We build small filling and capping cells for makers of sauces, paints and cosmetics. Our customers change containers often, and today people press the lids on and screw the caps down by hand. We need a four-axis pedestal SCARA robot arm that fetches caps, presses stoppers and tightens screw caps anywhere on the table. The first few must be working in customers' cells this season. After that we expect 25 a year, and details may still change between batches.

The robot stands indoors in a dry cell behind interlocked doors. Its control cabinet is separate and runs on 400 V. Our tables have four M10 threads on a 170 mm square. Our capping heads clamp onto a bare 32 mm shaft end. They need 24 V at 2 A, six signals and two 4 mm air lines at 6 bar. Cable connections may stand out behind the foot, and a robot must unplug from its cabinet. Parts and made pieces, without the cabinet, should cost about €18,000.

| Need | Target or limit |
|---|---|
| Reach | 700 mm |
| Inner working radius | at most 360 mm |
| Sector at full reach | at least 220° |
| Vertical travel | 300 mm, down to 50 mm or less above the table |
| Free height under the arm, tool raised | at least 300 mm |
| Payload | 10 kg |
| Downward press, anywhere in reach | 2,500 N; 3,100 N briefly |
| Side push at the tool, brief | 200 N |
| Tool torque | 20 N m; 24 N m briefly |
| Top speeds | arm joints 420°/s, lift 240 mm/s, roll 2,400°/s |
| Repeatability, unloaded | ±0.1 mm |
| Overall height | at most 1,100 mm |
| Foot on the table | at most 340 x 230 mm |
| Mass | at most 70 kg |

---

**The press sets the structure**

Ten kilograms weigh 98 N, but the press pushes back with up to 3,100 N. At full reach that is 3,100 x 0.7 = 2,170 N m tipping the column. With the elbow bent square it twists the inner arm by 3,100 x 0.35 = 1,085 N m. I size bearings, joints and column for these loads.

Two 350 mm links give the reach. An elbow swing of ±125° brings the tool in to 700 x cos 62.5° = 323 mm.

| Choice | Taken | Alternative | Why it loses |
|---|---|---|---|
| Arm joints | a bearing above and below each link | the gear's bearing alone | it is rated for about 258 N m of tilt, against 2,170 |
| Vertical axis | at the tool | whole arm rises on the column | every stroke moves about 44 kg instead of 12 |
| Lift and roll | one shaft with screw and spline nuts | separate screw 60 mm beside the shaft | 3,100 x 0.06 = 186 N m of extra bending |
| Arm gears | strain wave | planetary | 3 arcminutes of play is 0.6 mm at 700 mm |
| Frame | milled plates and blocks | castings | patterns are spread over only 25 a year, and details will change |

**A column that acts as one deep beam**

The shoulder motor hangs inside the column, so the arm can sit low and still leave 334 mm beneath it. Behind the motor stand a 20 mm upright and a 16 mm rear plate, 97 mm apart between centres. The tipping moment puts about 2,170 / 0.097 = 22 kN into each. Beside its cable opening the rear plate keeps 40 x 16 mm, which sees 35 MPa. A 25 mm top plate and a 16 mm shear plate join the two. Without the shear plate, only the top plate and the base would tie them firmly together.

**Two bearings at each joint**

Shoulder and elbow share one motor type and one size 25 strain wave unit, with a longer input hub at the shoulder. That saves variety and spares. The unit's crossed roller bearing carries one side of each link. A 25 x 52 x 23 spherical roller bearing carries the other and forgives small misalignment.

- Shoulder bearings are 181 mm apart: 2,170 / 0.181 = 12.0 kN, or about 11 with the arm's own weight holding against it, against 35.8 and 44 kN static.
- Elbow bearings are 157 mm apart: 1,085 / 0.157 = 6.9 kN.

The inner arm is a short octagonal beam between two milled blocks, so neither block needs a long billet. Four M10 x 180 screws tie it together. If friction gave nothing, the two 10 mm dowels at each joint, 70 mm apart, would carry 1,085 / 0.07 = 15.5 kN each, or 197 MPa in shear.

The elbow fork is milled from tempered 42CrMo4. A rib on its back carries the upper jaw, and the rib's root may see nearly 200 MPa at 3,100 N and about 160 at 2,500 N. Each press at 2,500 N thus swings the stress by 80 MPa either side of 80. Set against fatigue limit and strength, the shares must stay below 1:

- 6061-T6: 80 / 97 + 80 / 310 = 1.08, too much over millions of presses.
- 42CrMo4, as milled: 80 / 270 + 80 / 800 = 0.40, a margin of 2.5.

The steel adds about 4 kg. A thicker aluminium rib would cost up to 6° of elbow swing each way.

**One shaft that presses and turns**

The 32 mm shaft has a 23 mm bore for the tool's leads. Its 650 mm length is 300 mm of stroke, 292 mm between the outer faces of the washers on the two end buffers, 48 mm below them and 10 mm above. Raised, it leaves 34 mm under the belt cover for the tool's clamp; please confirm that yours fits. Each nut has a 10:1 gearhead and a 2:1 belt.

| Axis | Needs | Has |
|---|---|---|
| Shoulder | 200 x 0.7 = 140 N m side push | 82 rated, 178 peak; brake 2.5 x 81 = 203 N m |
| Elbow | 200 x 0.35 = 70 N m | the same |
| Lift | 2,500 x 0.032 / 2π = 12.7 N m at the nut, 0.64 at the motor | 0.8 N m motor |
| Roll | 20 N m, 1.0 at the motor | 1.2 N m motor |

At 24 N m the roll belt pulls 24 / 0.0382 = 628 N. I choose steel cords, good for 1,000 N. Three ball bearings behind the short lift belt keep it from jumping teeth.

**Cables over the elbow**

The motor shafts fill the gears' bores, so cables cannot pass through the joints. Three motor cables, the earth and the tool's lines arch over in a 36 mm hose to a swivel on the elbow axis. The swivel turns ±152° from the arm. Spread over 1.5 m of loose cable, that is about 100° a metre. The fourth motor cable stays in the column. Coded sockets behind the column let the robot unplug.

**Making 25 a year**

| Pieces | Material | Process and what it asks |
|---|---|---|
| Column plates, shoulder fork, links, carrier, lower housing, nut plate | aluminium 6061-T6 | milled, anodised; rounded pocket corners |
| Elbow fork | alloy steel 42CrMo4, tempered | milled, blackened; rounded pocket corners |
| Beam | aluminium 6063-T6 | sawn profile, ends machined |
| Gear ring, gear housing, adapter, bearing cups | aluminium 6061-T6 | turned, drilled; housing and adapter also notched |
| Gear hubs | steel C45 | turned, drilled |
| Trunnion, support pin | alloy steel 42CrMo4 | turned; bearing seats to f6 |
| Post, standoffs, eccentric, swivel stem | stainless steel 303 | turned |
| Rear panel, port plate, belt cover | aluminium 5052-H32 | laser-cut flat |
| Cap, turret | PA12 | powder printed, painted; no mould |
| Hood | polycarbonate | vacuum-formed with 1° draft, routed |
| Column cover, side panels, hood bands | polycarbonate | cut, bent hot |
| Cushions, stop pads, lift buffers | NBR | cut from sheet or tube |

Motors, gears, ball screw spline, bearings, belts, pulleys, latches and connectors are bought.

**Building and reaching things again**

1. Screw the column together on its base and add the fork.
2. Slide in the shoulder link, bring gear and motor up from below, and close the top.
3. Tie on beam and elbow fork, then set the carrier with its gear on top.
4. Add the lower housing, nuts and belts, and run in the shaft.
5. Fit the remaining motors, cables and covers.

Carrier and lower housing are reamed together and stay a set. Their dowels can be drawn for a gear change. Two latches free the hood bands, and both gearheads slide to tension their belts.

**Check against the brief**

| Target | Verdict |
|---|---|
| Reach; inner radius | met: 700 mm; 323 mm |
| Sector | met: 250° |
| Travel; lowest point | met: 300 mm; 35 mm |
| Free height | met: 334 mm, under the elbow's bearing cup |
| Payload | 10 kg takes 98 of the lift's 2,500 N; its brake to be tested |
| Press | joint bearings meet it; 2,500 N takes 0.64 of the motor's 0.8 N m, so losses, still to be worked out, may take a fifth at most; 3,100 N takes 0.79 before losses, so I set the amplifier to allow a brief overload, to be tested with nuts, lift belt and frame; the elbow fork has a margin of 2.5 for repeated presses, on an estimated stress |
| Side push | met briefly: 140 of 178 N m; steady limit at full reach is 82 / 0.7 = 117 N |
| Tool torque | 20 N m, when not pressing hard, takes 1.0 of the motor's 1.2 N m, which leaves a sixth for losses, to be worked out too; 24 N m takes the full 1.2 N m before losses, so its amplifier allows a brief overload too, to be tested |
| Arm speed | missed at full reach with 10 kg; otherwise to be tested, once the gears' maker allows the 5,670 rpm it takes |
| Lift, roll speed | the motors give it, one axis at a time, at 9,000 and 8,000 rpm; gearheads at that speed to be tested |
| Repeatability | to be tested |
| Height | 991 mm with the arm straight; the hose bows higher as the shoulder swings, to be tested |
| Foot | met: 300 x 200 mm, with holes for four M10 on a 170 mm square |
| Tool's lines | met: eight poles at 2 A for 24 V and six signals; two 4 mm air lines with 10 bar fittings |
| Mass | estimated at 59 to 67 kg; to be weighed |
| Cost | not costed; quotes to be held against €18,000 before release; served by shared arm drives, printed covers and no castings |
| First robots this season | not shown; delivery times of gears and ball screw spline must be asked now |

These weak spots remain, and the model still has the smaller shoulder gear:

- The straight, loaded arm has an estimated inertia of 16.4 kg m². At 178 N m it needs about 140° to reach 420°/s and as much again to stop, which is more than its swing. A larger shoulder gear of lower ratio, with a motor and brake to suit, would cure this, at more cost, mass and room in the column, and without one drive shared by both joints: do you need it, or may the arm run slower when straight and loaded?
- At 2,500 N the screw puts 12.7 N m on the shaft. Only 7.3 N m of rated torque is then left in one direction of turning. Do you need the full 20 N m then? That takes a larger roll motor and gearhead.
- While the shaft rolls at full speed, the lift motor has only 1,000 rpm to spare in one direction, or 27 mm/s. That follows a thread pitch of 4 mm; steeper caps must be turned more slowly.
- A press of 2,500 N tilts the column top by an estimated 3.6 mrad, which alone moves the tool by 2.5 mm. If trials show stoppers going in crooked, upright and rear plate must be thicker.
- The shoulder buffers take the loaded arm only from 84°/s and cannot stop a runaway arm. So safety-rated limits in the controller slow it near its ends, keep both joints from their ends together, and keep the tool out of the cable lane behind the column. Their stopping distances must be worked out before release.
- The hood's vent and the joints are not finger-safe, so the cell doors must stay interlocked.

design.py (build123d, millimetres) builds the pieces and their assembly, and ends with product, the parts list, where each made piece names the folder of its shop programs. Its other words: bodies: what moves as one, the first standing still; joins: how the copies of a body hold; joints: a tree, each at 0 in the pose drawn; holds_by: the pair that keeps a setting, or hand, or load; stops: copies that meet at the end of a range; couples: gears, screws, belts and cables; cables: drawn only; order: each copy with the way it comes from, and how far; show: about six seconds of the product at work; stands: false if it is held, hung or bolted down; mounted: what a wall, door or bench holds; in_place: wound, tied or threaded where it sits; yearly: how many are made in a year; spec: the ratings, loads, sizes and flows of such a product; drives: what moves each axis; tools: tool points with their payload; unit: two parts of one bought reducer or screw; tolerances: datums, sizes and fits that matter, by piece. Part 1 of 5:

FILE: design.py
"""Four-axis pedestal SCARA with 700 mm reach, bolted together from milled plates and blocks."""

import math
from functools import cache

from build123d import *


# ---------------------------------------------------------------- axes
LINK = 350
ELBOW_X, QUILL_X = -LINK, -2 * LINK
ARM_Z = 416  # centre line of the inner arm
SWING = 125  # shoulder and elbow, each way
STOP_ANGLE, STOP_TRAVEL = SWING + 0.3, 2.7  # each meets its buffer here; metal meets metal so much further on at the shoulder, and 1 degree later still at the elbow
STROKE, HEADROOM, OVERRUN = 300, 20, 3  # the quill's stroke, the part of it that is upward, and the way on to each buffer
GEAR_RATIO, HEAD_RATIO, LEAD = 80, 10, 32

# ---------------------------------------------------------------- fasteners and fits
PITCH = {3: 0.5, 4: 0.7, 5: 0.8, 6: 1, 8: 1.25, 10: 1.5, 16: 1.5}
TAP_DRILL = {3: 2.5, 4: 3.3, 5: 4.2, 6: 5, 8: 6.8, 10: 8.5, 16: 14.5}
CLEARANCE = {3: 3.4, 4: 4.5, 5: 5.5, 6: 6.6, 8: 9, 10: 11}
COUNTERBORE = {4: 8, 5: 9.5, 6: 11, 8: 14, 10: 18}
CAP_HEAD = {3: 5.5, 4: 7, 5: 8.5, 6: 10, 8: 13, 10: 16}
HEX_KEY = {3: 2.5, 4: 3, 5: 4, 6: 5, 8: 6, 10: 8}
WASHER_D, WASHER_T = {4: 9, 5: 10}, {4: 0.8, 5: 1}  # ISO 7089
FLAT_HEAD = 2.24  # ISO 10642 head, in screw diameters
DRILL_POINT = 140
DOWEL_D, HEAVY_DOWEL_D = 6, 10
DOWEL_TIGHT, HEAVY_DOWEL_TIGHT = 5.98, 9.97  # undersize reamers, for dowels that only their fit keeps in
DOWEL_DRILL = {DOWEL_TIGHT: 5.85, DOWEL_D: 5.85, HEAVY_DOWEL_TIGHT: 9.85, HEAVY_DOWEL_D: 9.85}
DOWEL_DEPTH = {DOWEL_TIGHT: 11, DOWEL_D: 11, HEAVY_DOWEL_TIGHT: 16, HEAVY_DOWEL_D: 16}
DOWEL_POSITION, BEAM_POSITION, MATE_POSITION = 0.02, 0.022, 0.016  # position tolerances of paired dowel holes; shoulder link and elbow fork make up for the beam, which is turned round between its ends
PILOT_PLAY, RING_PLAY = 0.03, 0.08  # comes off each spigot; the gear ring's goes into a milled seat
LEAD_IN = 0.5

# ---------------------------------------------------------------- column
BASE_L, BASE_W, BASE_T, BASE_FRONT, BASE_CORNER, BASE_CHAMFER = 300, 200, 25, -100, 5, 1
ANCHOR_PITCH, ANCHOR_SUNK = 170, 11  # four M10 to the table
COLUMN_R, COLUMN_REAR, COVER_T = 70, 195, 2
LEDGE_Z, RIM_Z, COVE_R = 31, 42, 5
WELL_R = 64
WELL_REAR = 76
PLATE_T = 20  # upright and gussets
UPRIGHT_X, NECK_W, RELIEF_D = 80, 100, 8
NECK_ROOT_R, NECK_POCKET_DEPTH = 12, 10  # the neck's root fillets lie in pockets under the shelf
SHELF_Z, SHELF_T, SHELF_PLAY, SHELF_CORNER = 340, 12, 0.5, 6
TOP_Z = 507
WINDOW_W, WINDOW_Z = 70, (85, 300)
GUSSET_X, GUSSET_Y = UPRIGHT_X + PLATE_T, COLUMN_R - PLATE_T / 2
GUSSET_HEEL, GUSSET_TIP = 45, 28
GUSSET_HOLES = [(142, 116, 50), (132, 202, 25), (120, 270, 25)]
HATCH_X, HATCH_W = (126, 172), 92  # cable way through the shelf
REAR_T, REAR_W = 16, 126
STRUT_W, STRUT_WAY, STRUT_NOTCH = 86, (46, 176), 99  # the rear plate goes on through the shelf and stands on the base
TOP_T, TOP_R = 25, 65  # the plate under the cap ties fork and upright to the rear plate
SHEAR_Y, SHEAR_T, SHEAR_SUNK = 41, 16, 9  # a plate between the upright's neck and the rear plate makes one deep beam of them
PORT_W, PORT_H, PORT_LAP = 40, 112, 14  # the port for the tool's air and signals, and its plate
PORT_THREAD, PORT_HOLE = 12, 12.3  # M12 x 1 on signal sockets and air bulkheads
SIDE_Z, SIDE_H = (SHELF_Z + SHELF_T + TOP_Z) / 2, TOP_Z - SHELF_Z - SHELF_T - 1
SIDE_EDGE, SIDE_SCREW_X, SIDE_KINK = 82.5, 89, (107, 128)
SIDE_BEND_R, SIDE_PITCH = 4, 53.5
COVER_TOP = 350
CAP_X, CAP_H, CAP_WALL, CAP_ROOF, CAP_EDGE = -5, 53, 4.5, 6, 5
SPARE_X, SPARE_D, SPARE_CHAMFER = 65, 42, 1.5
HOSE_X, HOSE_D, CABLE_D = 160, 36, 8
SOCKET_D, SOCKET_H, SOCKET_BORE = 53, 52, 42
SOCKET_NECK, SOCKET_WAY = 48, 30
CUFF_L, CUFF_SUNK, CUFF_SCREW_Z = 42, 3, 605
TERMINAL_W, TERMINAL_H, TERMINAL_T, TERMINAL_Z = 99, 65, 10, 206.5
BOX_W, BOX_H, BOX_L, BOX_Z, BOX_WALL, BOX_END, BOX_FLOOR = 48, 170, 46, 236, 3, 14, 8  # the gland box, whose M16 threads take the sockets for the cabinet's cables
INLET_PITCH, INLET_Z, BUTTON_Z = 24, 279, 180

# ---------------------------------------------------------------- arm drives: one motor and one gear for both joints
MOTOR_W, MOTOR_L, MOTOR_FLANGE, MOTOR_PCD = 100, 181, 10, 115
MOTOR_PILOT, MOTOR_SHAFT, MOTOR_SHAFT_L = 95, 19, 40  # IEC 60072 flange FF115
MOTOR_SOCKET = (64, 0, -158)
GEAR_PILOT, GEAR_BOSS, GEAR_BORE, OUTPUT_PCD = 67, 58, 20, 42
HAT_D, HAT_CASE_L, HAT_PCD = 110, 24, 102  # size 25 strain wave unit, hat type, whose large bearing lies round the flexspline
HAT_OUTPUT_D, HAT_L, HAT_OUTPUT_PCD, HAT_RACE_Z = 85, 34, 77, 13
HAT_RING_BORE, HUB_RING_BORE = 92, 66  # the O-rings on its two faces
SEAL_D, SEAL_BORE, SEAL_W = 40, MOTOR_SHAFT + 6, 7  # in the motor's pilot
GENERATOR_WAY, GENERATOR_HUB, GENERATOR_SCREW_Z = 64, 36, -8  # a wave generator's hub reaches into its adapter, on the motor's shaft
GENERATOR_ANGLES, FILLER_L = (60, 120), 8  # its set screws; at the shoulder a key reaches them through the adapter's two grease holes
ORING_BORE, ORING_CORD, ORING_GROOVE = 72, 1.5, 1.15
ADAPTER_T, RECESS = 17, 3.5
RING_D, RING_PCD, RING_H, RING_FOOT, RING_HEAD = 132, 121, 40, 16, 8  # the gear's case is the waist between the housing below and the ring above
RING_NOTCH, RING_NOTCH_DEPTH = 11, 9
RING_SPIGOT, RING_BORE, HOUSING_SPIGOT, HOUSING_BORE, M4_SUNK = 5, 94, 4.5, 56, 4.5
HUB_D, HUB_FLANGE, HUB_FLANGE_T, SPIGOT_L = 60, 92, 8, 3
BEARING_D, BEARING_BORE, BEARING_W = 52, 25, 23  # sealed spherical roller bearing 2205
PIN_D, PIN_L, PIN_COLLAR, PIN_COLLAR_L, PIN_TOP = 25, 45, 44, 5, 34  # the elbow's support pin
TRUNNION_FLANGE, TRUNNION_T, TRUNNION_PILOT_L, TRUNNION_TOP = 58, 7, 15, 47  # the shoulder's, which the link's six screws clamp
TRUNNION_NECK, TRUNNION_NECK_TOP, TRUNNION_ROOT_R = 26, 20, 1.5
PIN_JOURNAL = BEARING_BORE - 0.02  # f6: the inner ring, whose load never turns, floats along it
CUP_D, CUP_L, CUP_DEPTH, CUP_FLANGE, CUP_T, CUP_PCD = 60, 35, 34, 84, 5, 72
CUP_LIFT = 10  # the shoulder's cup stands on a boss, over the heads of those screws
CUP_BORE, CUP_PLAY, CUP_SHOULDER = BEARING_D - 0.03, 0.05, 46  # N7; the cup swells by half its play when the bearing goes in
CUP_GROOVE, CUP_GROOVE_W, CUP_EDGE, CIRCLIP_T = 55, 2.15, 4.5, 2  # DIN 472 52 x 2
CUP_SEAT = CUP_EDGE + CUP_GROOVE_W + BEARING_W - CUP_L  # the bearing's shoulder, from the flange's seat

# ---------------------------------------------------------------- shoulder and inner arm
FORK_W, JAW_PLAY, ROOT_R = 100, 1, 3
FORK_Z, FORK_NOSE, FORK_BLEND = 335, 29, 10
ARM_H, ARM_W, ARM_TAIL = 100, 64, 35
FORK_STOP, FORK_VEE_ANGLE = ARM_W / 2, STOP_ANGLE + STOP_TRAVEL - 90
SHOE_L, SHOE_H, SHOE_T, SHOE_R, SHOE_REACH = 50, 45, 5, 2, 55  # the link's rib lands on a steel shoe, let into the vee on a rubber cushion; thicker shoes shorten the swing
CUSHION_W, CUSHION_T, CUSHION_HOLE, SHOE_PLAY = 38, 8, 6, 0.5
SHOE_FLOOR = FORK_STOP + SHOE_T + CUSHION_T
ARM_L, ARM_FLANGE, ARM_BLEND, ARM_CHAMFER = 110, 10, 8.5, 2
ARM_RELIEF = (6, 8)  # off the flange's rear corners, which pass the side panels
ARM_POCKET_X, ARM_POCKET_H, ARM_RIB, ARM_WEB, ARM_POCKET_R = (-88, -12), 36, 16, 20, 7
POCKET_CHAMFER, POCKET_FLOOR_R = 1.5, 3
BEAM_W, BEAM_CORNER, BEAM_FLANGE_T = 90, 25, 9
BEAM_BORE, BEAM_SEAT, BEAM_SPIGOT, TIE_L, TIE_GRIP = 49, 50, 4, 180, 15  # four screws tie the beam between its blocks
ELBOW_REAR, ELBOW_VEE, ELBOW_VEE_ANGLE, ELBOW_BLUNT, ELBOW_ROOT_R = 86, 32, 45, 42, 4
BEAM_L = LINK - ARM_L - ELBOW_REAR - BEAM_FLANGE_T
ELBOW_LOW_Z, ELBOW_TOP_Z = 339, 484
CHIN_L, CHIN_CORNER, CHIN_R = 86, 23, 15
BROW_REAR, BROW_R = 39, 12
ELBOW_HUB_T, ELBOW_HUB_L, ELBOW_SPIGOT_L, BOSS_SUNK = 7.5, 10, 8, 2  # the hub under the elbow's gear, whose boss and spigot stand in the upper jaw
GREASE_Z, GREASE_PLUG_L = 4, 5  # the grease port in its rim
GREASE_DEPTH, GREASE_WAY, GREASE_WAY_R = 18, 2.5, 30  # and the way on into the gear
CASE_TURN, OUTPUT_TURN = 15, 11.25  # half a screw pitch each: the elbow gear's screws miss the motor's and the grease port
MOTOR_PAD = 2  # on the carrier, under the elbow's motor
STOP_X, STOP_L, STOP_W, STOP_TOP = 69, 28, 38, 506  # a rib on the elbow fork's back carries its upper jaw under the lift's thrust, and rises into the elbow's stop
PAD_H, PAD_T = 36, 10  # the carrier's keel lands flat on the upper half of each of the stop's pads
PAD_SLEEVE_D, PAD_WASHER_D, PAD_WASHER_T = 7, 12, 1
GEAR_Z = FORK_Z - RING_H  # where the shoulder's gear housing stands on the motor's adapter
HAT_Z = FORK_Z - RING_HEAD + SPIGOT_L - HAT_CASE_L
ARM_LOW, ARM_TOP = ARM_Z - ARM_H / 2, ARM_Z + ARM_H / 2
HUB_L = ARM_LOW - HAT_Z - HAT_L
ELBOW_HAT_Z = ELBOW_TOP_Z - BOSS_SUNK + ELBOW_HUB_L + HAT_L

# ---------------------------------------------------------------- outer arm; lengths from the quill's axis
RIB_H, RIB_W, RIB_TAIL, RIB_L = 80, 50, 27, 110
RIB_POCKET_X, RIB_POCKET_H, RIB_RIB, RIB_WEB, RIB_POCKET_R = (-94, -15), 30, 10, 14, 10
RIB_LOW = ARM_Z - RIB_H / 2
RIB_SPLAY, RIB_GRIP = 15, 13  # the link's screws lean outward, so that a straight driver reaches them through its pockets
HOUSING_Z, CARRIER_Z, CARRIER_TOP = 371, 465, 535
HOUSING_R, HOUSING_KNEE, HOUSING_TAIL, HOUSING_WALL = 60, 185, 36, 12
HOUSING_L = LINK - RIB_L
DECK_Z, DECK_T = 412, 15
PANE_X, PANE_Z, PANE_L, PANE_H, PANE_T, PANE_LAP = 130, 433, 70, 48, 4, (10, 6)
BAND_R, BAND_WALL, BAND_REAR, BAND_TAIL, BAND_FLOOR = 68, 8, 250, 45, 10
FLOOR_GAP, FLOOR_REAR, NUT_WAY = 78, 222, 105
KEEL_H, KEEL_BORE, KEEL_BLEND = 30, HAT_D + 2, 12  # a keel from the band to the elbow's gear stiffens the carrier, which spares that gear's bearing
CHEEK_Y, CHEEK_H, CHEEK_END, CHEEK_NOTCH = 58, 10, 20, 11  # its cheeks go on round the gear's case, and are notched under two of the motor's screws
LIP_R, LIP_Z, LIP_T = 74.5, 524, 4
SHROUD_R, SHROUD_T, SHROUD_GAP = 75, 3, 1
LATCH_Z, LATCH_HOLES = 595, (48, 65)
BACKING_L, BACKING_W, BACKING_T, BACKING_R = 34, 18, 3, 4  # behind each latch and catch
KEEPER_D, KEEPER_L, KEEPER_HOLE, KEEPER_Z = 2.5, 10, 3, 532  # a pin at each end of the rim holds its band down
NUT_PLATE_Z, NUT_PLATE_R, NUT_PLATE_KNEE, NUT_PLATE_L, NUT_PLATE_TAIL = 631, 59, 196, 260, 44
NUT_PLATE_TOP = NUT_PLATE_Z + DECK_T
NOTCH_X, NOTCH_Y, NOTCH_DEPTH = (40, 53), 46, 3  # in the plate's near edge, behind the idler
BRACKET_T, BRACKET_X = 15, (32, 128)  # the far side of the screw nut's flange stands on a bracket, which keeps the nut square under thrust
BRACKET_NOSE, BRACKET_CHIN, BRACKET_LEDGE_Y, BRACKET_LEDGE_T = 31, 30, 31, 15
BOSS_L, BOSS_Y, BOSS_BLEND = 22, 46, 10.5  # under it, on the carrier's wall
WEB_T, WEB_W = 18, 84
WEB_WINDOW = (44, 66)
POST_D, POST_L = 14, NUT_PLATE_Z - CARRIER_Z - BAND_FLOOR
HOOD_Z, HOOD_TOP, HOOD_R, HOOD_T, HOOD_EDGE = 642, 737, 80.5, 4.5, 10
HOOD_DRAFT = 1  # to leave the forming tool
QUILL_HOLE, VENT_X, VENT_D = 45, 223, 40
HOOD_WAY_X, HOOD_WAY_W = (256, 390), 68  # cable way under the turret
STANDOFF_D, STANDOFF_WAIST, STANDOFF_END, STANDOFF_STUD, STANDOFF_FLATS = 11, 7, 24, 12, 9
STANDOFF_L = HOOD_TOP - HOOD_T - NUT_PLATE_TOP
TURRET_R, TURRET_L, TURRET_H, TURRET_CORNER, TURRET_NOTCH = 64, 104, 91, 38, 30
TURRET_WALL, TURRET_ROOF, TURRET_CHAMFER, TURRET_FOOT = 4, 6, 3, 8
TURRET_TOP = HOOD_TOP + TURRET_H
EARTH_D, SIGNAL_D, TUBE_D = 3, 6, 4
LANE, EARTH_LANE, SIGNAL_LANE, TUBE_LANE = 4.8, 6.6, 8.2, 9.2  # radii in the bundle of the three motor cables, and of what lies in the gaps between them
CLIP_D, CLIP_W, CLIP_WALL, CLIP_FOOT, CLIP_REACH, CLIP_POST_L = 18, 12, 2.3, 1.8, 17, 55  # the clip on the nut plate that ends the cables' service loop
TIE_W, TIE_T = 4.8, 1.3
STEM_FLANGE, STEM_T, STEM_BORE, STEM_COLLAR, STEM_SEAT_Z, STEM_H = 48, 10, 26, 33.5, 35, 54
SLEEVE_D, LUG_WAY_W = 6, 16  # the stem's screws bear on sleeves in the turret's roof, and its earth lug lies in a notch there
LINER_BORE, LINER_LIP, LINER_LIP_H, LINER_R, LINER_TAIL = 23, 30, 4, 3, 2  # keeps the cables off the stem
SWIVEL_BORE, SWIVEL_SEAT, SWIVEL_W = 30, 42, 7  # two 6806 bearings
STEM_GROOVE, STEM_GROOVE_W = 29, 1.6  # snap ring SW 30
SWIVEL_GROOVE, SWIVEL_GROOVE_W = 43.2, 1.6  # snap ring SB 42
SWIVEL_D, SWIVEL_Z, SWIVEL_H, SWIVEL_WAY = 50, 845, 36, 38.5
TONGUE_L, TONGUE_W, TONGUE_T = 60, 20, 8
STRAP_Z, STRAP_T, STRAP_R, STRAP_ANGLE = SWIVEL_Z + SWIVEL_H, 3, 3, 35
STRAP_X, SADDLE_SPAN, SADDLE_H = (28, 61), (25, 51), 21

# ---------------------------------------------------------------- lift and roll
QUILL_D, QUILL_BORE, QUILL_L, QUILL_Z = 32, 23, 650, 315
TRACK_D, TRACK_SPREAD = 4, 17  # three pairs of ball tracks; the helical track is left off
STOP_WIRE, STOP_BORE, STOP_GROOVE = 2.5, 29.5, 2.8  # DIN 7993 A32 rings end the travel
BUFFER_D, BUFFER_BORE, BUFFER_L = 38.2, 33.4, 17  # a rubber sleeve in each pulley's bore
CONE_T, CONE_BORE, CONE_SINK, CONE_PLAY = 5, 32.3, 1.5, 0.2  # the washer on it, whose cone keeps the ring in its groove
NUT_D, NUT_FLANGE, NUT_FLANGE_T, NUT_PCD, NUT_RING, NUT_FACE, NUT_TAIL = 78, 103, 10, 89, 63, 19, 39  # rotary nuts of a size 3232 ball screw spline
WIPER_D, WIPER_L, WIPER_SEAT, WIPER_SUNK = 56, 8, 44, 4
BELT_PITCH, BELT_W, BELT_BACK, BELT_LAND = 5, 25, 1.17, 0.57  # HTD 5M
PULLEY_TEETH, PINION_TEETH, LIFT_TEETH, ROLL_TEETH = 48, 24, 73, 108
PULLEY_W, PULLEY_BORE, PULLEY_PCD, PULLEY_SUNK = 27, 38, 52, 6
GROOVE_D, GROOVE_DEPTH, GROOVE_FLARE, GROOVE_TIP_R = 3.3, 2.2, 8, 0.45
PULLEY_R, PINION_R = (teeth * BELT_PITCH / (2 * math.pi) for teeth in (PULLEY_TEETH, PINION_TEETH))
LIFT_X, ROLL_X = 90.5, 179  # centre distances of the 365 and 540 belts
SERVO_W, SERVO_FLANGE, SERVO_PILOT, SERVO_PCD, SERVO_SHAFT, SERVO_SHAFT_L = 58, 7, 40, 63, 9, 20
LIFT_MOTOR_L, ROLL_MOTOR_L, SERVO_TURN = 135, 198, 45
SERVO_SOCKET_R, SERVO_SOCKET_Z = 46, 33
HEAD_D, HEAD_L, HEAD_PILOT, HEAD_PCD, HEAD_SHAFT, HEAD_COLLAR, HEAD_SHAFT_L = 60, 71, 40, 52, 14, 5, 35  # size 60 planetary gearhead
HEAD_SUNK, HEAD_WEB, HEAD_RECESS = 5, 6, 84
HEAD_TRAVEL = 2  # each gearhead slides so far to tension its belt
IDLER_X, IDLER_D, IDLER_BORE, IDLER_W = 32, 28, 12, 8  # three 6001 bearings, set against the lift belt's back so that it cannot jump
IDLER_FOOT, IDLER_FOOT_L, IDLER_THROW = 15, 5.5, 1.2
BELT_SLANT = math.asin((PULLEY_R - PINION_R) / LIFT_X)
IDLER_Y = -(PULLEY_R + BELT_BACK + IDLER_D / 2 - IDLER_X * math.sin(BELT_SLANT)) / math.cos(BELT_SLANT)

UP, DOWN, FRONT, REAR, NEAR, FAR = (0, 0, 1), (0, 0, -1), (-1, 0, 0), (1, 0, 0), (0, -1, 0), (0, 1, 0)
STANDING = (Align.CENTER, Align.CENTER, Align.MIN)


def polar(radius, angle, x=0):
    return x + radius * math.cos(math.radians(angle)), radius * math.sin(math.radians(angle))


def circle_of(count, pitch_circle, start=0, x=0):
    return [polar(pitch_circle / 2, start + 360 * k / count, x) for k in range(count)]


def both_sides(*points):
    """Each (x, y) and its twin across the centre plane."""
    return [(x, side * y) for x, y in points for side in (-1, 1)]


def pairs(y, *heights):
    """(y, z) on a cross face, left and right at each height."""
    return [(side * y, z) for z in heights for side in (-1, 1)]


def moved(points, x):
    return [(x + u, v) for u, v in points]


# ---------------------------------------------------------------- hole patterns
ANCHORS = both_sides((-ANCHOR_PITCH / 2, ANCHOR_PITCH / 2), (ANCHOR_PITCH / 2, ANCHOR_PITCH / 2))
UPRIGHT_MID, REAR_MID = UPRIGHT_X + PLATE_T / 2, COLUMN_REAR - REAR_T / 2
UPRIGHT_FEET, FOOT_DOWELS = both_sides((UPRIGHT_MID, 20), (UPRIGHT_MID, 58)), both_sides((UPRIGHT_MID, 39))
GUSSET_FEET, FOOT_SUNK = both_sides((125, GUSSET_Y), (180, GUSSET_Y)), 11
GUSSET_SCREWS = pairs(GUSSET_Y, 80, 164, 248, 328)
GUSSET_DOWELS, GUSSET_SUNK = pairs(GUSSET_Y, 122, 290), 9
EARTH_SCREWS = [(133, 232), (124, 305)]
TERMINAL_SCREWS, M6_SUNK = pairs(43, TERMINAL_Z - 22.5, TERMINAL_Z + 22.5), 7
BLOCK_SCREWS = pairs(25, TERMINAL_Z)
STRUT_FEET, SHELF_SCREWS, TOP_SCREWS = (both_sides((REAR_MID, y)) for y in (25, 56.5, 54))
SHEAR_SCREWS, SHEAR_DOWEL = [(SHEAR_Y, SIDE_Z + z) for z in (-65, -35, 35, 65)], [(SHEAR_Y, ARM_Z)]
YOKE_SCREWS, YOKE_SUNK = [(UPRIGHT_MID, 0), *both_sides((60, 36))], 11  # into upright and fork
COVER_SCREW_X, COVER_SCREW_Z = (45, 165), (37, 345)
COVER_SCREWS = [(x, z) for z in COVER_SCREW_Z for x in COVER_SCREW_X]
COVER_HOLES, COVER_HOLE_D = [(190, z) for z in (190, 310)], 5
PANEL_SCREWS = pairs(55, COVER_SCREW_Z[0]) + pairs(33, 334)
SIDE_FRONT, SIDE_REAR = ([(x, SIDE_Z + k * SIDE_PITCH) for k in (-1, 0, 1)] for x in (SIDE_SCREW_X, REAR_MID))
PORT_SCREWS = pairs(PORT_W / 2 + PORT_LAP / 2, SIDE_Z - PORT_H / 2, SIDE_Z + PORT_H / 2)
COLUMN_PORTS = [(-10, 395), (10, 420), (10, 445)]  # signals, air, air
TURRET_PORTS = [(x, 794) for x in (-9, -28, -47)]  # the same three in the turret's far wall
BOX_SCREWS = pairs(16, BOX_Z - (BOX_H - BOX_END) / 2, BOX_Z + (BOX_H - BOX_END) / 2)
BUTTON = [(-INLET_PITCH / 2, BUTTON_Z)]
MOTOR_INLETS = pairs(INLET_PITCH / 2, INLET_Z - INLET_PITCH / 2, INLET_Z + INLET_PITCH / 2)
INLETS = [*MOTOR_INLETS, (INLET_PITCH / 2, BUTTON_Z)]  # the fifth, for the earth and the button
CAP_SCREW, CAP_SUNK = [(-62, 0)], 6
SOCKET_SCREWS = circle_of(3, 39, 60)
CUFF_ANGLES = (60, 180, 300)
FORK_SCREWS, FORK_SEAT_X = pairs(28, ARM_Z - 33, ARM_Z + 33), 72
FORK_DOWELS, BEAM_DOWELS = [(0, z) for y, z in FORK_SCREWS[::2]], [(0, ARM_Z + z) for z in (-35, 35)]
SHOE_SCREWS = both_sides((0, 13))  # their heads face the link's pockets
RING_SCREWS, ADAPTER_SCREWS = circle_of(6, RING_PCD), circle_of(6, RING_PCD, 30)
OUTPUT_SCREWS, MOTOR_SCREWS = circle_of(8, OUTPUT_PCD), circle_of(4, MOTOR_PCD, 45)
HAT_SCREWS, HUB_SCREWS = circle_of(12, HAT_PCD, CASE_TURN), circle_of(16, HAT_OUTPUT_PCD)
ELBOW_HAT_SCREWS, ELBOW_HUB_SCREWS = circle_of(len(HAT_SCREWS), HAT_PCD), circle_of(len(HUB_SCREWS), HAT_OUTPUT_PCD, OUTPUT_TURN)
ARM_SCREWS = [polar(OUTPUT_PCD / 2, a) for a in (-90, -45, 0, 45, 90, 180)]
CUP_SCREWS, PIN_SUNK, OUTPUT_SUNK = circle_of(4, CUP_PCD, 45), 13, 12
TIE_SCREWS = pairs(25, ARM_Z - 24, ARM_Z + 24)
TIE_SEAT_X = -ARM_L + TIE_GRIP - TIE_L
PAD_SCREWS = pairs(8, 8 - PAD_H / 2)
RIB_SCREWS, RIB_DOWELS = pairs(11, -20, 20), [(0, ARM_Z - 33), (0, ARM_Z + 33)]
CARRIER_SCREWS, CARRIER_DOWELS = both_sides((24, 54), (90, 54), (170, 54)), both_sides((72, 54))
BELT_COVER_SCREWS = both_sides(polar(54, 135), (60, 54), (170, 54))
PANE_SCREWS = [(QUILL_X + PANE_X + side * (PANE_L - PANE_LAP[0]) / 2, PANE_Z) for side in (-1, 1)]
POST, WEB_SCREWS, WEB_SUNK = [(40, -52)], both_sides((NUT_PLATE_L - WEB_T / 2, 32)), 11
BRACKET_SCREWS = [(x, NUT_PLATE_R - BRACKET_T / 2) for x in (BRACKET_X[0] + BOSS_L / 2, BRACKET_X[1] - BOSS_L / 2)]
WEB_DOWELS = both_sides((WEB_SCREWS[0][0], 20))
STANDOFFS = both_sides((65, 50), (200, 50))
CLIP_POST, ARM_EARTHS = [(238, 12)], both_sides((236, 28))
NUT_SCREWS, PULLEY_SCREWS = circle_of(6, NUT_PCD), circle_of(4, PULLEY_PCD)
LEDGE_SCREWS = NUT_SCREWS[1:3]  # these two of the screw nut's go through the bracket as well
HEAD_SCREWS, SERVO_SCREWS = circle_of(4, HEAD_PCD, 45), circle_of(4, SERVO_PCD, 45)
LIFT_LEAD = polar(SERVO_SOCKET_R, SERVO_TURN, LIFT_X)  # where the lift motor's cable rises
IDLER_SCREW = [(IDLER_X - IDLER_THROW, IDLER_Y)]
TURRET_SCREWS = [(-86, -46), (-86, 46), (57, 0)]
STEM_SCREWS, STEM_EARTH = circle_of(3, 39, 60), circle_of(1, 39)
STRAP_SCREWS = [(35, 0), (51, 0)]

# ---------------------------------------------------------------- each piece's origin in the robot
UPRIGHT_AT = (UPRIGHT_X, 0, RIM_Z)
GUSSET_AT = (GUSSET_X, GUSSET_Y, RIM_Z)
TERMINAL_AT = (GUSSET_X, 0, TERMINAL_Z)
SHELF_AT = (0, 0, SHELF_Z)
REAR_AT = (COLUMN_REAR - REAR_T, 0, SIDE_Z)
SHEAR_AT = (GUSSET_X, SHEAR_Y, SIDE_Z)
PORT_AT = (COLUMN_REAR, 0, SIDE_Z)
PANEL_AT = (COLUMN_REAR, 0, LEDGE_Z)
BOX_AT = (COLUMN_REAR + COVER_T, 0, BOX_Z)
COVER_AT = (0, 0, LEDGE_Z)
TOP_AT = (0, 0, TOP_Z)
FORK_AT = (0, 0, FORK_Z)
ARM_AT = (0, 0, ARM_Z)
BEAM_AT = (-ARM_L - BEAM_L, 0, ARM_Z)
BEAM_FLANGE_AT = (ELBOW_X + ELBOW_REAR, 0, ARM_Z)
ELBOW_AT = (ELBOW_X, 0, ARM_Z)
HOUSING_AT = (QUILL_X, 0, HOUSING_Z)
CARRIER_AT = (QUILL_X, 0, CARRIER_Z)


# ---------------------------------------------------------------- features
def on(way, level, points, origin=(0, 0, 0)):
    """Places on the face that looks along way; points hold the other two coordinates."""
    k = [abs(c) for c in way].index(1)
    across = REAR if k else FAR
    return [Plane(Vector(*p[:k], level, *p[k:]) - Vector(origin), across, way).location for p in points]


def hole(places, *steps):
    """Cuts a round hole, given as (diameter, depth) from its mouth inward."""
    outline = [(0, 0, 0), *[(d / 2, 0, -depth) for d, depth in steps]]
    if steps[-1][0]:
        outline.append((0, 0, -steps[-1][1]))
    with Locations(*places):
        add(Solid.revolve(Face(Wire.make_polygon(outline)), 360, Axis.Z), mode=Mode.SUBTRACT)


def point_of(d):
    return d / 2 / math.tan(math.radians(DRILL_POINT / 2))


def drill(places, d, depth):
    hole(places, (d, 0), (d, depth))


def seat(places, d, depth):
    """A bore with a lead-in."""
    hole(places, (d + 2 * LEAD_IN, 0), (d, LEAD_IN), (d, depth))


def counterbore(places, size, sunk, depth):
    hole(places, (COUNTERBORE[size], 0), (COUNTERBORE[size], sunk), (CLEARANCE[size], sunk), (CLEARANCE[size], depth))


def countersink(places, size, depth):
    hole(places, (FLAT_HEAD * size, 0), (CLEARANCE[size], (FLAT_HEAD * size - CLEARANCE[size]) / 2), (CLEARANCE[size], depth))


def tap(places, size, grip):
    """A blind thread for a screw that enters by grip."""
    thread, drilled, core = grip + 2 * PITCH[size], grip + 4 * PITCH[size], TAP_DRILL[size]
    hole(places, (size, 0), (size, thread), (core, thread), (core, drilled), (0, drilled + point_of(core)))


def dowel_hole(places, d=DOWEL_D):
    core, reamed = DOWEL_DRILL[d], DOWEL_DEPTH[d]
    hole(places, (d, 0), (d, reamed), (core, reamed), (core, reamed + 1), (0, reamed + 1 + point_of(core)))


def radial(angles, radius, z, x=0):
    """Places round a cylinder, each looking outward."""
    return [Plane((*polar(radius, a, x), z), UP, (*polar(1, a), 0)).location for a in angles]


MOTOR_RING_DEPTH = SPIGOT_L + ORING_GROOVE


def motor_seat(place):
    """From the motor's side of an adapter: the motor's pilot, and the step for the O-ring on that pilot's face."""
    seat(place, MOTOR_PILOT, RECESS)
    drill(place, ORING_BORE + 2 * ORING_CORD, MOTOR_RING_DEPTH)


def rib_screws(x, along):
    """Places on the axes of the elbow link's screws, along from the link's end face at x."""
    ways = [Vector(*polar(1, math.copysign(RIB_SPLAY, y))) for y, z in RIB_SCREWS]
    return [Plane(Vector(x, y, z) + way * along, UP, way).location for (y, z), way in zip(RIB_SCREWS, ways)]


def nosed(radius, *corners, x=0, blend=0):
    """A plan with a round nose toward -x; corners run along the +y side to the tail."""
    side = [(x, radius), *corners]
    with BuildSketch() as plan:
        with BuildLine():
            Polyline(*side, *[(u, -v) for u, v in reversed(side)])
            ThreePointArc((x, -radius), (x - radius, 0), (x, radius))
        make_face()
        if blend:
            fillet([v for v in plan.vertices() if v.X > x + 1], blend)
    return plan.sketch


def stadium(radius):
    """The outer arm's plan, from the quill to the elbow."""
    with BuildSketch() as plan:
        with Locations((LINK / 2, 0)):
            SlotCenterToCenter(LINK, 2 * radius)
    return plan.sketch


def turned(*outline, chamfers=()):
    """A half section of (diameter, z) corners, to revolve about z; chamfers lists the corners with a lead-in."""
    with BuildSketch(Plane.XZ) as half:
        Polygon(*[(d / 2, z) for d, z in outline], align=None)
        if chamfers:
            marked = [Vector(outline[k][0] / 2, outline[k][1]) for k in chamfers]
            chamfer([v for v in half.vertices() if any((Vector(v) - m).length < 1e-6 for m in marked)], LEAD_IN)
    return half.sketch


def fork_gap(height, stop, angle, root=ROOT_R):
    """Outlines the room between a fork's jaws, back to two faces that stand stop from the axis."""
    for side in (-1, 1):
        face = Plane.XY.rotated((0, 0, side * angle))
        with BuildSketch(Plane(face.origin, face.x_dir, -face.y_dir)) as gap:
            with Locations((stop, 0)):
                RectangleRounded(2 * FORK_W, height, root, align=(Align.MAX, Align.CENTER))
        yield gap.sketch


def shoe_places(proud, origin=(0, 0, 0)):
    """The middles of the shoulder's near and far buffer, proud of the floors of their pockets."""
    turns = [Pos(Vector(ARM_AT) - Vector(origin)) * Rot(Z=side * (STOP_ANGLE - 90)) for side in (1, -1)]
    return [turn * on(FRONT, SHOE_FLOOR - proud, [(y, 0)])[0] for turn, y in zip(turns, (-SHOE_REACH, SHOE_REACH))]


def within(places, pattern):
    return [place * spot for place in places for spot in pattern]


def flanks(half_width, points):
    return on(NEAR, -half_width, points) + on(FAR, half_width, points)


# ---------------------------------------------------------------- column
def make_base_plate():
    plinth_r, plinth_rear = COLUMN_R + COVER_T, COLUMN_REAR + COVER_T
    with BuildPart() as plate:
        with BuildSketch():
            with Locations((BASE_FRONT + BASE_L / 2, 0)):
                RectangleRounded(BASE_L, BASE_W, BASE_CORNER)
        extrude(amount=BASE_T)
        chamfer(plate.edges().group_by(Axis.Z)[-1], BASE_CHAMFER)
        extrude(nosed(plinth_r, (plinth_rear, plinth_r)), LEDGE_Z, dir=UP)
        foot = plate.edges().filter_by_position(Axis.Z, BASE_T, BASE_T)
        fillet([e for e in foot if -plinth_r - 1 < e.center().X < COLUMN_REAR and abs(e.center().Y) < plinth_r + 1], COVE_R)
        extrude(nosed(COLUMN_R, (COLUMN_REAR, COLUMN_R)), RIM_Z, dir=UP)
        extrude(nosed(WELL_R, (WELL_REAR, WELL_R), blend=12), RIM_Z, dir=UP, mode=Mode.SUBTRACT)
        counterbore(on(UP, LEDGE_Z, ANCHORS), 10, LEDGE_Z - BASE_T + ANCHOR_SUNK, LEDGE_Z)
        counterbore(on(DOWN, 0, UPRIGHT_FEET + GUSSET_FEET + STRUT_FEET), 8, FOOT_SUNK, RIM_Z)
        drill(on(UP, RIM_Z, FOOT_DOWELS), DOWEL_D, RIM_Z)
        for way in (NEAR, FAR):
            drill(on(way, way[1] * COLUMN_R, COVER_SCREWS[:1]), 5, COLUMN_R - WELL_R)
            tap(on(way, way[1] * COLUMN_R, COVER_SCREWS[1:2]), 5, 6)
        tap(on(REAR, COLUMN_REAR, PANEL_SCREWS[:2]), 5, 6)
    return plate.part


def make_upright():
    shoulder, top = SHELF_Z - RIM_Z, TOP_Z - RIM_Z
    with BuildPart() as upright:
        with BuildSketch(Plane.YZ) as outline:
            Rectangle(2 * COLUMN_R, shoulder, align=(Align.CENTER, Align.MIN))
            Rectangle(NECK_W, top, align=(Align.CENTER, Align.MIN))
            fillet(outline.vertices().group_by(Axis.Y)[1].sort_by(Axis.X)[1:3], NECK_ROOT_R)
            with Locations((0, sum(WINDOW_Z) / 2 - RIM_Z)):
                RectangleRounded(WINDOW_W, WINDOW_Z[1] - WINDOW_Z[0], 9, mode=Mode.SUBTRACT)
        extrude(amount=PLATE_T)
        counterbore(on(FRONT, UPRIGHT_X, GUSSET_SCREWS, UPRIGHT_AT), 8, GUSSET_SUNK, PLATE_T)
        counterbore(on(FRONT, UPRIGHT_X, TERMINAL_SCREWS, UPRIGHT_AT), 6, M6_SUNK + 2, PLATE_T)
        drill(on(FRONT, UPRIGHT_X, GUSSET_DOWELS, UPRIGHT_AT), DOWEL_D, PLATE_T)
        drill(on(FRONT, UPRIGHT_X, FORK_SCREWS, UPRIGHT_AT), 10, PLATE_T)
        dowel_hole(on(FRONT, UPRIGHT_X, FORK_DOWELS, UPRIGHT_AT))
        drill(on(FRONT, UPRIGHT_X, SHEAR_SCREWS, UPRIGHT_AT), 8, PLATE_T)
        drill(on(FRONT, UPRIGHT_X, SHEAR_DOWEL, UPRIGHT_AT), HEAVY_DOWEL_D, PLATE_T)
        tap(on(DOWN, RIM_Z, UPRIGHT_FEET, UPRIGHT_AT), 8, 14)
        dowel_hole(on(DOWN, RIM_Z, FOOT_DOWELS, UPRIGHT_AT))
        tap(on(UP, TOP_Z, YOKE_SCREWS[:1], UPRIGHT_AT), 10, 16)
        for way in (NEAR, FAR):
            tap(on(way, way[1] * NECK_W / 2, SIDE_FRONT, UPRIGHT_AT), 5, 6)
    return upright.part


def make_gusset():
    foot, height = COLUMN_REAR - GUSSET_X, SHELF_Z - RIM_Z
    with BuildPart() as gusset:
        with BuildSketch(Plane.XZ):
            Polygon((0, 0), (foot, 0), (foot, GUSSET_HEEL), (GUSSET_TIP, height), (0, height), align=None)
            for x, z, d in GUSSET_HOLES:
                with Locations((x - GUSSET_X, z - RIM_Z)):
                    Circle(d / 2, mode=Mode.SUBTRACT)
        extrude(amount=PLATE_T / 2, both=True)
        drill(on(FAR, COLUMN_R, EARTH_SCREWS, GUSSET_AT), 5, PLATE_T)
        tap(on(FRONT, GUSSET_X, GUSSET_SCREWS[1::2], GUSSET_AT), 8, 14)
        dowel_hole(on(FRONT, GUSSET_X, GUSSET_DOWELS[1::2], GUSSET_AT))
        tap(on(DOWN, RIM_Z, GUSSET_FEET[1::2], GUSSET_AT), 8, 14)
    return gusset.part


def make_terminal_plate():
    with BuildPart() as plate:
        with BuildSketch(Plane.YZ):
            RectangleRounded(TERMINAL_W, TERMINAL_H, 3)
        extrude(amount=TERMINAL_T)
        drill(on(FRONT, GUSSET_X, TERMINAL_SCREWS, TERMINAL_AT), 6, TERMINAL_T)
        drill(on(FRONT, GUSSET_X, BLOCK_SCREWS, TERMINAL_AT), 3, TERMINAL_T)
    return plate.part


def jaw_plan(play, rear):
    """The shoulder fork's lower jaw."""
    with BuildSketch() as plan:
        Circle(RING_D / 2 + play)
        Rectangle(rear, FORK_W + 2 * play, align=(Align.MIN, Align.CENTER))
        fillet([v for v in plan.vertices() if abs(v.Y) > 1 and 1 < v.X < rear - 1], FORK_BLEND - play)
    return plan.sketch


def make_shelf():
    with BuildPart() as shelf:
        with BuildSketch() as plan:
            add(jaw_plan(SHELF_PLAY, GUSSET_X + SHELF_CORNER))
            fillet(plan.vertices().group_by(Axis.X)[-1], SHELF_CORNER)
            with Locations((sum(HATCH_X) / 2, 0)):
                RectangleRounded(HATCH_X[1] - HATCH_X[0], HATCH_W, 10)
            with Locations((COLUMN_REAR, 0)):
                RectangleRounded(2 * (REAR_T + SHELF_PLAY), STRUT_NOTCH, 6)
        extrude(nosed(COLUMN_R, (COLUMN_REAR, COLUMN_R)), SHELF_T, dir=UP)
        extrude(plan.sketch, SHELF_T, dir=UP, mode=Mode.SUBTRACT)
        with BuildSketch():  # room for the neck's root fillets
            with Locations((UPRIGHT_MID, 0)):
                RectangleRounded(PLATE_T + 2 * SHELF_CORNER, NECK_W + 2 * (NECK_ROOT_R + SHELF_PLAY), SHELF_CORNER)
        extrude(amount=NECK_POCKET_DEPTH, mode=Mode.SUBTRACT)
        drill(on(UP, SHELF_T, SHELF_SCREWS), CLEARANCE[6], SHELF_T)
        for way in (NEAR, FAR):
            tap(on(way, way[1] * COLUMN_R, COVER_SCREWS[2:], SHELF_AT), 5, 6)
    return shelf.part


def make_rear_plate():
    """The column's rear flange: with upright, top plate and base it closes the frame that takes the arm's tipping moment."""
    shoulder = SHELF_Z + SHELF_T
    with BuildPart() as plate:
        with BuildSketch(Plane.YZ):
            Rectangle(REAR_W, TOP_Z - shoulder)
            with Locations(*pairs((STRUT_W + RELIEF_D) / 2, shoulder - SIDE_Z)):
                Circle(RELIEF_D / 2, mode=Mode.SUBTRACT)  # lets the shelf up into the corner
            with Locations((0, RIM_Z - SIDE_Z)):
                Rectangle(STRUT_W, TOP_Z - RIM_Z, align=(Align.CENTER, Align.MIN))
            RectangleRounded(PORT_W, PORT_H, 7, mode=Mode.SUBTRACT)
            with Locations((0, BOX_Z - SIDE_Z)):
                RectangleRounded(*STRUT_WAY, 7, mode=Mode.SUBTRACT)
        extrude(amount=REAR_T)
        tap(on(REAR, COLUMN_REAR, PORT_SCREWS, REAR_AT), 4, 6)
        counterbore(on(REAR, COLUMN_REAR, SHEAR_SCREWS, REAR_AT), 8, SHEAR_SUNK, REAR_T)
        drill(on(REAR, COLUMN_REAR, SHEAR_DOWEL, REAR_AT), HEAVY_DOWEL_D, REAR_T)
        tap(on(REAR, COLUMN_REAR, PANEL_SCREWS[2:], REAR_AT), 5, 6)
        tap(on(DOWN, RIM_Z, STRUT_FEET, REAR_AT), 8, 14)
        tap(on(DOWN, shoulder, SHELF_SCREWS, REAR_AT), 6, 13)
        tap(on(UP, TOP_Z, TOP_SCREWS, REAR_AT), 6, 12)
        for way in (NEAR, FAR):
            tap(on(way, way[1] * REAR_W / 2, SIDE_REAR, REAR_AT), 5, 6)
    return plate.part


def make_shear_plate():
    length = REAR_AT[0] - GUSSET_X
    with BuildPart() as plate:
        Box(length, SHEAR_T, SIDE_H, align=(Align.MIN, Align.CENTER, Align.CENTER))
        drill(on(FRONT, GUSSET_X, SHEAR_SCREWS, SHEAR_AT), CLEARANCE[8], length)
        for way, x in ((FRONT, GUSSET_X), (REAR, REAR_AT[0])):
            dowel_hole(on(way, x, SHEAR_DOWEL, SHEAR_AT), HEAVY_DOWEL_TIGHT)
    return plate.part

def make_port_plate():
    with BuildPart() as plate:
        with BuildSketch(Plane.YZ):
            RectangleRounded(PORT_W + 2 * PORT_LAP, PORT_H + 2 * PORT_LAP, 5)
        extrude(amount=COVER_T)
        drill(on(FRONT, COLUMN_REAR, PORT_SCREWS, PORT_AT), CLEARANCE[4], COVER_T)
        drill(on(FRONT, COLUMN_REAR, COLUMN_PORTS, PORT_AT), PORT_HOLE, COVER_T)
    return plate.part


def make_top_plate():
    with BuildPart() as plate:
        extrude(nosed(TOP_R, (COLUMN_REAR, TOP_R), x=CAP_X), TOP_T, dir=UP)
        drill(on(DOWN, 0, [(0, 0)]), CUP_FLANGE + 2, CUP_LIFT + CUP_T + 1)
        seat(on(UP, TOP_T, [(HOSE_X, 0)]), SOCKET_WAY, TOP_T)
        counterbore(on(UP, TOP_T, YOKE_SCREWS), 10, YOKE_SUNK, TOP_T)
        counterbore(on(UP, TOP_T, TOP_SCREWS), 6, M6_SUNK, TOP_T)
        drill(on(UP, TOP_T, moved(SOCKET_SCREWS, HOSE_X)), CLEARANCE[4], TOP_T)
        tap(on(UP, TOP_T, CAP_SCREW), 5, 13)
    return plate.part


def make_cap():
    inside = COLUMN_R - CAP_WALL
    with BuildPart() as cap:
        extrude(nosed(COLUMN_R, (COLUMN_REAR, COLUMN_R), x=CAP_X), CAP_H, dir=UP)
        fillet(cap.edges().group_by(Axis.Z)[-1].sort_by(Axis.X)[:-1], CAP_EDGE)
        extrude(nosed(inside, (COLUMN_REAR - CAP_WALL, inside), x=CAP_X), CAP_H - CAP_ROOF, dir=UP, mode=Mode.SUBTRACT)
        with BuildSketch(Plane.XY.offset(TOP_T)):  # boss for the screw
            with Locations(*moved(CAP_SCREW, -1.5)):
                Circle(9)
        extrude(amount=CAP_H - TOP_T - CAP_ROOF)
        extrude(nosed(inside, (COLUMN_REAR, inside), x=CAP_X), TOP_T, dir=UP, mode=Mode.SUBTRACT)
        counterbore(on(UP, CAP_H, CAP_SCREW), 5, CAP_SUNK, CAP_H)
        hole(on(UP, CAP_H, [(SPARE_X, 0)]), (SPARE_D, 0), (SPARE_D - 2 * SPARE_CHAMFER, SPARE_CHAMFER), (SPARE_D - 2 * SPARE_CHAMFER, CAP_ROOF))
        drill(on(UP, CAP_H, [(HOSE_X, 0)]), SOCKET_NECK + 0.6, CAP_ROOF)
    return cap.part


def make_hose_socket():
    neck = CAP_H - TOP_T
    top, floor = neck + SOCKET_H, neck + SOCKET_H - CUFF_SUNK - CUFF_L
    with BuildPart() as socket:
        revolve(turned((SOCKET_WAY, 0), (SOCKET_NECK, 0), (SOCKET_NECK, neck), (SOCKET_D, neck), (SOCKET_D, top), (SOCKET_BORE, top),
                       (SOCKET_BORE, floor), (SOCKET_WAY, floor), chamfers=(0, 1, 4, 5, 7)), Axis.Z)
        tap(on(DOWN, 0, SOCKET_SCREWS), 4, 10)
        drill(radial(CUFF_ANGLES, SOCKET_D / 2, CUFF_SCREW_Z - TOP_Z - TOP_T), 5, 7)
    return socket.part


def side_path():
    """The side panel's inner face in plan, from its front edge."""
    step = (REAR_W - NECK_W) / 2
    return [(0, 0), (SIDE_KINK[0] - SIDE_EDGE, 0), (SIDE_KINK[1] - SIDE_EDGE, step), (COLUMN_REAR - SIDE_EDGE, step)]


def make_side_panel():
    inner = side_path()
    shift = COVER_T * math.tan(math.atan2(inner[2][1], inner[2][0] - inner[1][0]) / 2)
    outer = [(x - shift * (0 < k < 3), y + COVER_T) for k, (x, y) in enumerate(inner)]
    with BuildPart() as panel:
        with BuildSketch() as section:
            Polygon(*inner, *reversed(outer), align=None)
            for corner, radius in ((inner[1], SIDE_BEND_R + COVER_T), (outer[1], SIDE_BEND_R), (inner[2], SIDE_BEND_R), (outer[2], SIDE_BEND_R + COVER_T)):
                fillet(section.vertices().sort_by_distance((*corner, 0))[0], radius)
        extrude(amount=SIDE_H / 2, both=True)
        for width, screws in ((NECK_W, SIDE_FRONT), (REAR_W, SIDE_REAR)):
            drill(on(NEAR, width / 2, screws, (SIDE_EDGE, NECK_W / 2, SIDE_Z)), CLEARANCE[5], COVER_T)
    return panel.part


def u_band(radius, thickness, leg):
    with BuildSketch() as band:
        add(nosed(radius + thickness, (leg, radius + thickness)))
        add(nosed(radius, (leg + 1, radius)), mode=Mode.SUBTRACT)
    return band.sketch


def make_column_cover():
    with BuildPart() as cover:
        extrude(u_band(COLUMN_R, COVER_T, COLUMN_REAR + COVER_T), COVER_TOP - LEDGE_Z, dir=UP)
        drill(on(NEAR, -COLUMN_R - COVER_T, COVER_SCREWS, COVER_AT), CLEARANCE[5], 2 * (COLUMN_R + COVER_T))
        drill(on(NEAR, -COLUMN_R - COVER_T, COVER_HOLES, COVER_AT), COVER_HOLE_D, 2 * (COLUMN_R + COVER_T))
    return cover.part


def box_mouth():
    with BuildSketch() as mouth:
        RectangleRounded(BOX_W - 2 * BOX_WALL, BOX_H - 2 * BOX_END, 7)
    return mouth.sketch


def make_rear_panel():
    with BuildPart() as panel:
        with BuildSketch(Plane.YZ):
            Rectangle(2 * COLUMN_R - 0.6, COVER_TOP - LEDGE_Z, align=(Align.CENTER, Align.MIN))
            with Locations((0, BOX_Z - LEDGE_Z)):
                add(box_mouth(), mode=Mode.SUBTRACT)
        extrude(amount=COVER_T)
        drill(on(FRONT, COLUMN_REAR, PANEL_SCREWS, PANEL_AT), CLEARANCE[5], COVER_T)
        drill(on(FRONT, COLUMN_REAR, BOX_SCREWS, PANEL_AT), CLEARANCE[4], COVER_T)
    return panel.part


def make_gland_box():
    with BuildPart() as box:
        with BuildSketch(Plane.YZ):
            RectangleRounded(BOX_W, BOX_H, 5)
        extrude(amount=BOX_L)
        with BuildSketch(Plane.YZ):
            add(box_mouth())
        extrude(amount=BOX_L - BOX_FLOOR, mode=Mode.SUBTRACT)
        tap(on(FRONT, BOX_AT[0], BOX_SCREWS, BOX_AT), 4, 6)
        drill(on(REAR, BOX_AT[0] + BOX_L, INLETS + BUTTON, BOX_AT), 16, BOX_FLOOR)  # M16 x 1.5
    return box.part


# ---------------------------------------------------------------- shoulder
def make_shoulder_fork():
    jaw, top, half = ARM_LOW - JAW_PLAY - FORK_Z, TOP_Z - FORK_Z, FORK_W / 2
    with BuildPart() as fork:
        with BuildSketch():
            side = [(UPRIGHT_X, half), (FORK_NOSE - half, half), (-half, half - FORK_NOSE)]
            Polygon(*side, *[(x, -y) for x, y in reversed(side)], align=None)
        extrude(amount=top)
        for height, stop, angle in ((ARM_H + 2 * JAW_PLAY, FORK_STOP, FORK_VEE_ANGLE), (SHOE_H + 2 * SHOE_PLAY, SHOE_FLOOR, STOP_ANGLE - 90)):
            for gap in fork_gap(height, stop, angle):
                extrude(Pos(Z=ARM_Z - FORK_Z) * gap, FORK_W, both=True, mode=Mode.SUBTRACT)
        extrude(jaw_plan(0, UPRIGHT_X), jaw, dir=UP)
        with BuildSketch(Plane.XY.offset(top)):
            Circle(CUP_FLANGE / 2)
        extrude(amount=CUP_LIFT)
        seat(on(DOWN, 0, [(0, 0)]), HAT_D, RING_SPIGOT + 0.5)
        drill(on(DOWN, 0, [(0, 0)]), RING_BORE, HAT_Z + HAT_L + HUB_FLANGE_T + 5 - FORK_Z)  # room for the hub's flange and its screws
        drill(on(DOWN, 0, [(0, 0)]), HUB_D + 2, jaw)
        tap(on(DOWN, 0, RING_SCREWS), 6, 12)
        seat(on(UP, top + CUP_LIFT, [(0, 0)]), CUP_D, TOP_Z + CUP_LIFT - ARM_TOP - JAW_PLAY)
        tap(on(UP, top + CUP_LIFT, CUP_SCREWS), 4, 7)
        tap(on(UP, top, YOKE_SCREWS[1:]), 10, 16)
        tap(within(shoe_places(0, FORK_AT), on(UP, 0, SHOE_SCREWS)), 4, 7)
        counterbore(on(FRONT, 0, FORK_SCREWS, FORK_AT), 10, FORK_SEAT_X, UPRIGHT_X)
        dowel_hole(on(REAR, UPRIGHT_X, FORK_DOWELS, FORK_AT))
    return fork.part


def make_cushion():
    with BuildPart() as cushion:
        with BuildSketch():
            RectangleRounded(CUSHION_W, CUSHION_W, 2)
        extrude(amount=CUSHION_T)
        drill(on(UP, CUSHION_T, SHOE_SCREWS), CUSHION_HOLE, CUSHION_T)
    return cushion.part


def make_shoe():
    with BuildPart() as shoe:
        with BuildSketch():
            RectangleRounded(SHOE_L, SHOE_H, SHOE_R)
        extrude(amount=SHOE_T)
        countersink(on(UP, SHOE_T, SHOE_SCREWS), 4, SHOE_T)
    return shoe.part


def make_gear_ring():
    pilot, top = HAT_D - RING_PLAY, RING_HEAD + RING_SPIGOT
    with BuildPart() as ring:
        revolve(turned((HAT_D, 0), (RING_D, 0), (RING_D, RING_HEAD), (pilot, RING_HEAD), (pilot, top), (RING_BORE, top), (RING_BORE, SPIGOT_L), (HAT_D, SPIGOT_L),
                       chamfers=(0, 1, 2, 4)), Axis.Z)
        drill(on(UP, RING_HEAD, RING_SCREWS), CLEARANCE[6], RING_HEAD)
        drill(on(UP, top, HAT_SCREWS), 4, top - SPIGOT_L)
    return ring.part


def notches(screws, radius, depth):
    """Open pockets in a round flange, one in line with each screw, their round ends centred at radius."""
    with BuildSketch() as plan:
        with PolarLocations(radius + RING_NOTCH / 2, len(screws), math.degrees(math.atan2(*screws[0][::-1]))):
            SlotCenterToCenter(RING_NOTCH, RING_NOTCH)
    extrude(plan.sketch, depth, dir=UP, mode=Mode.SUBTRACT)
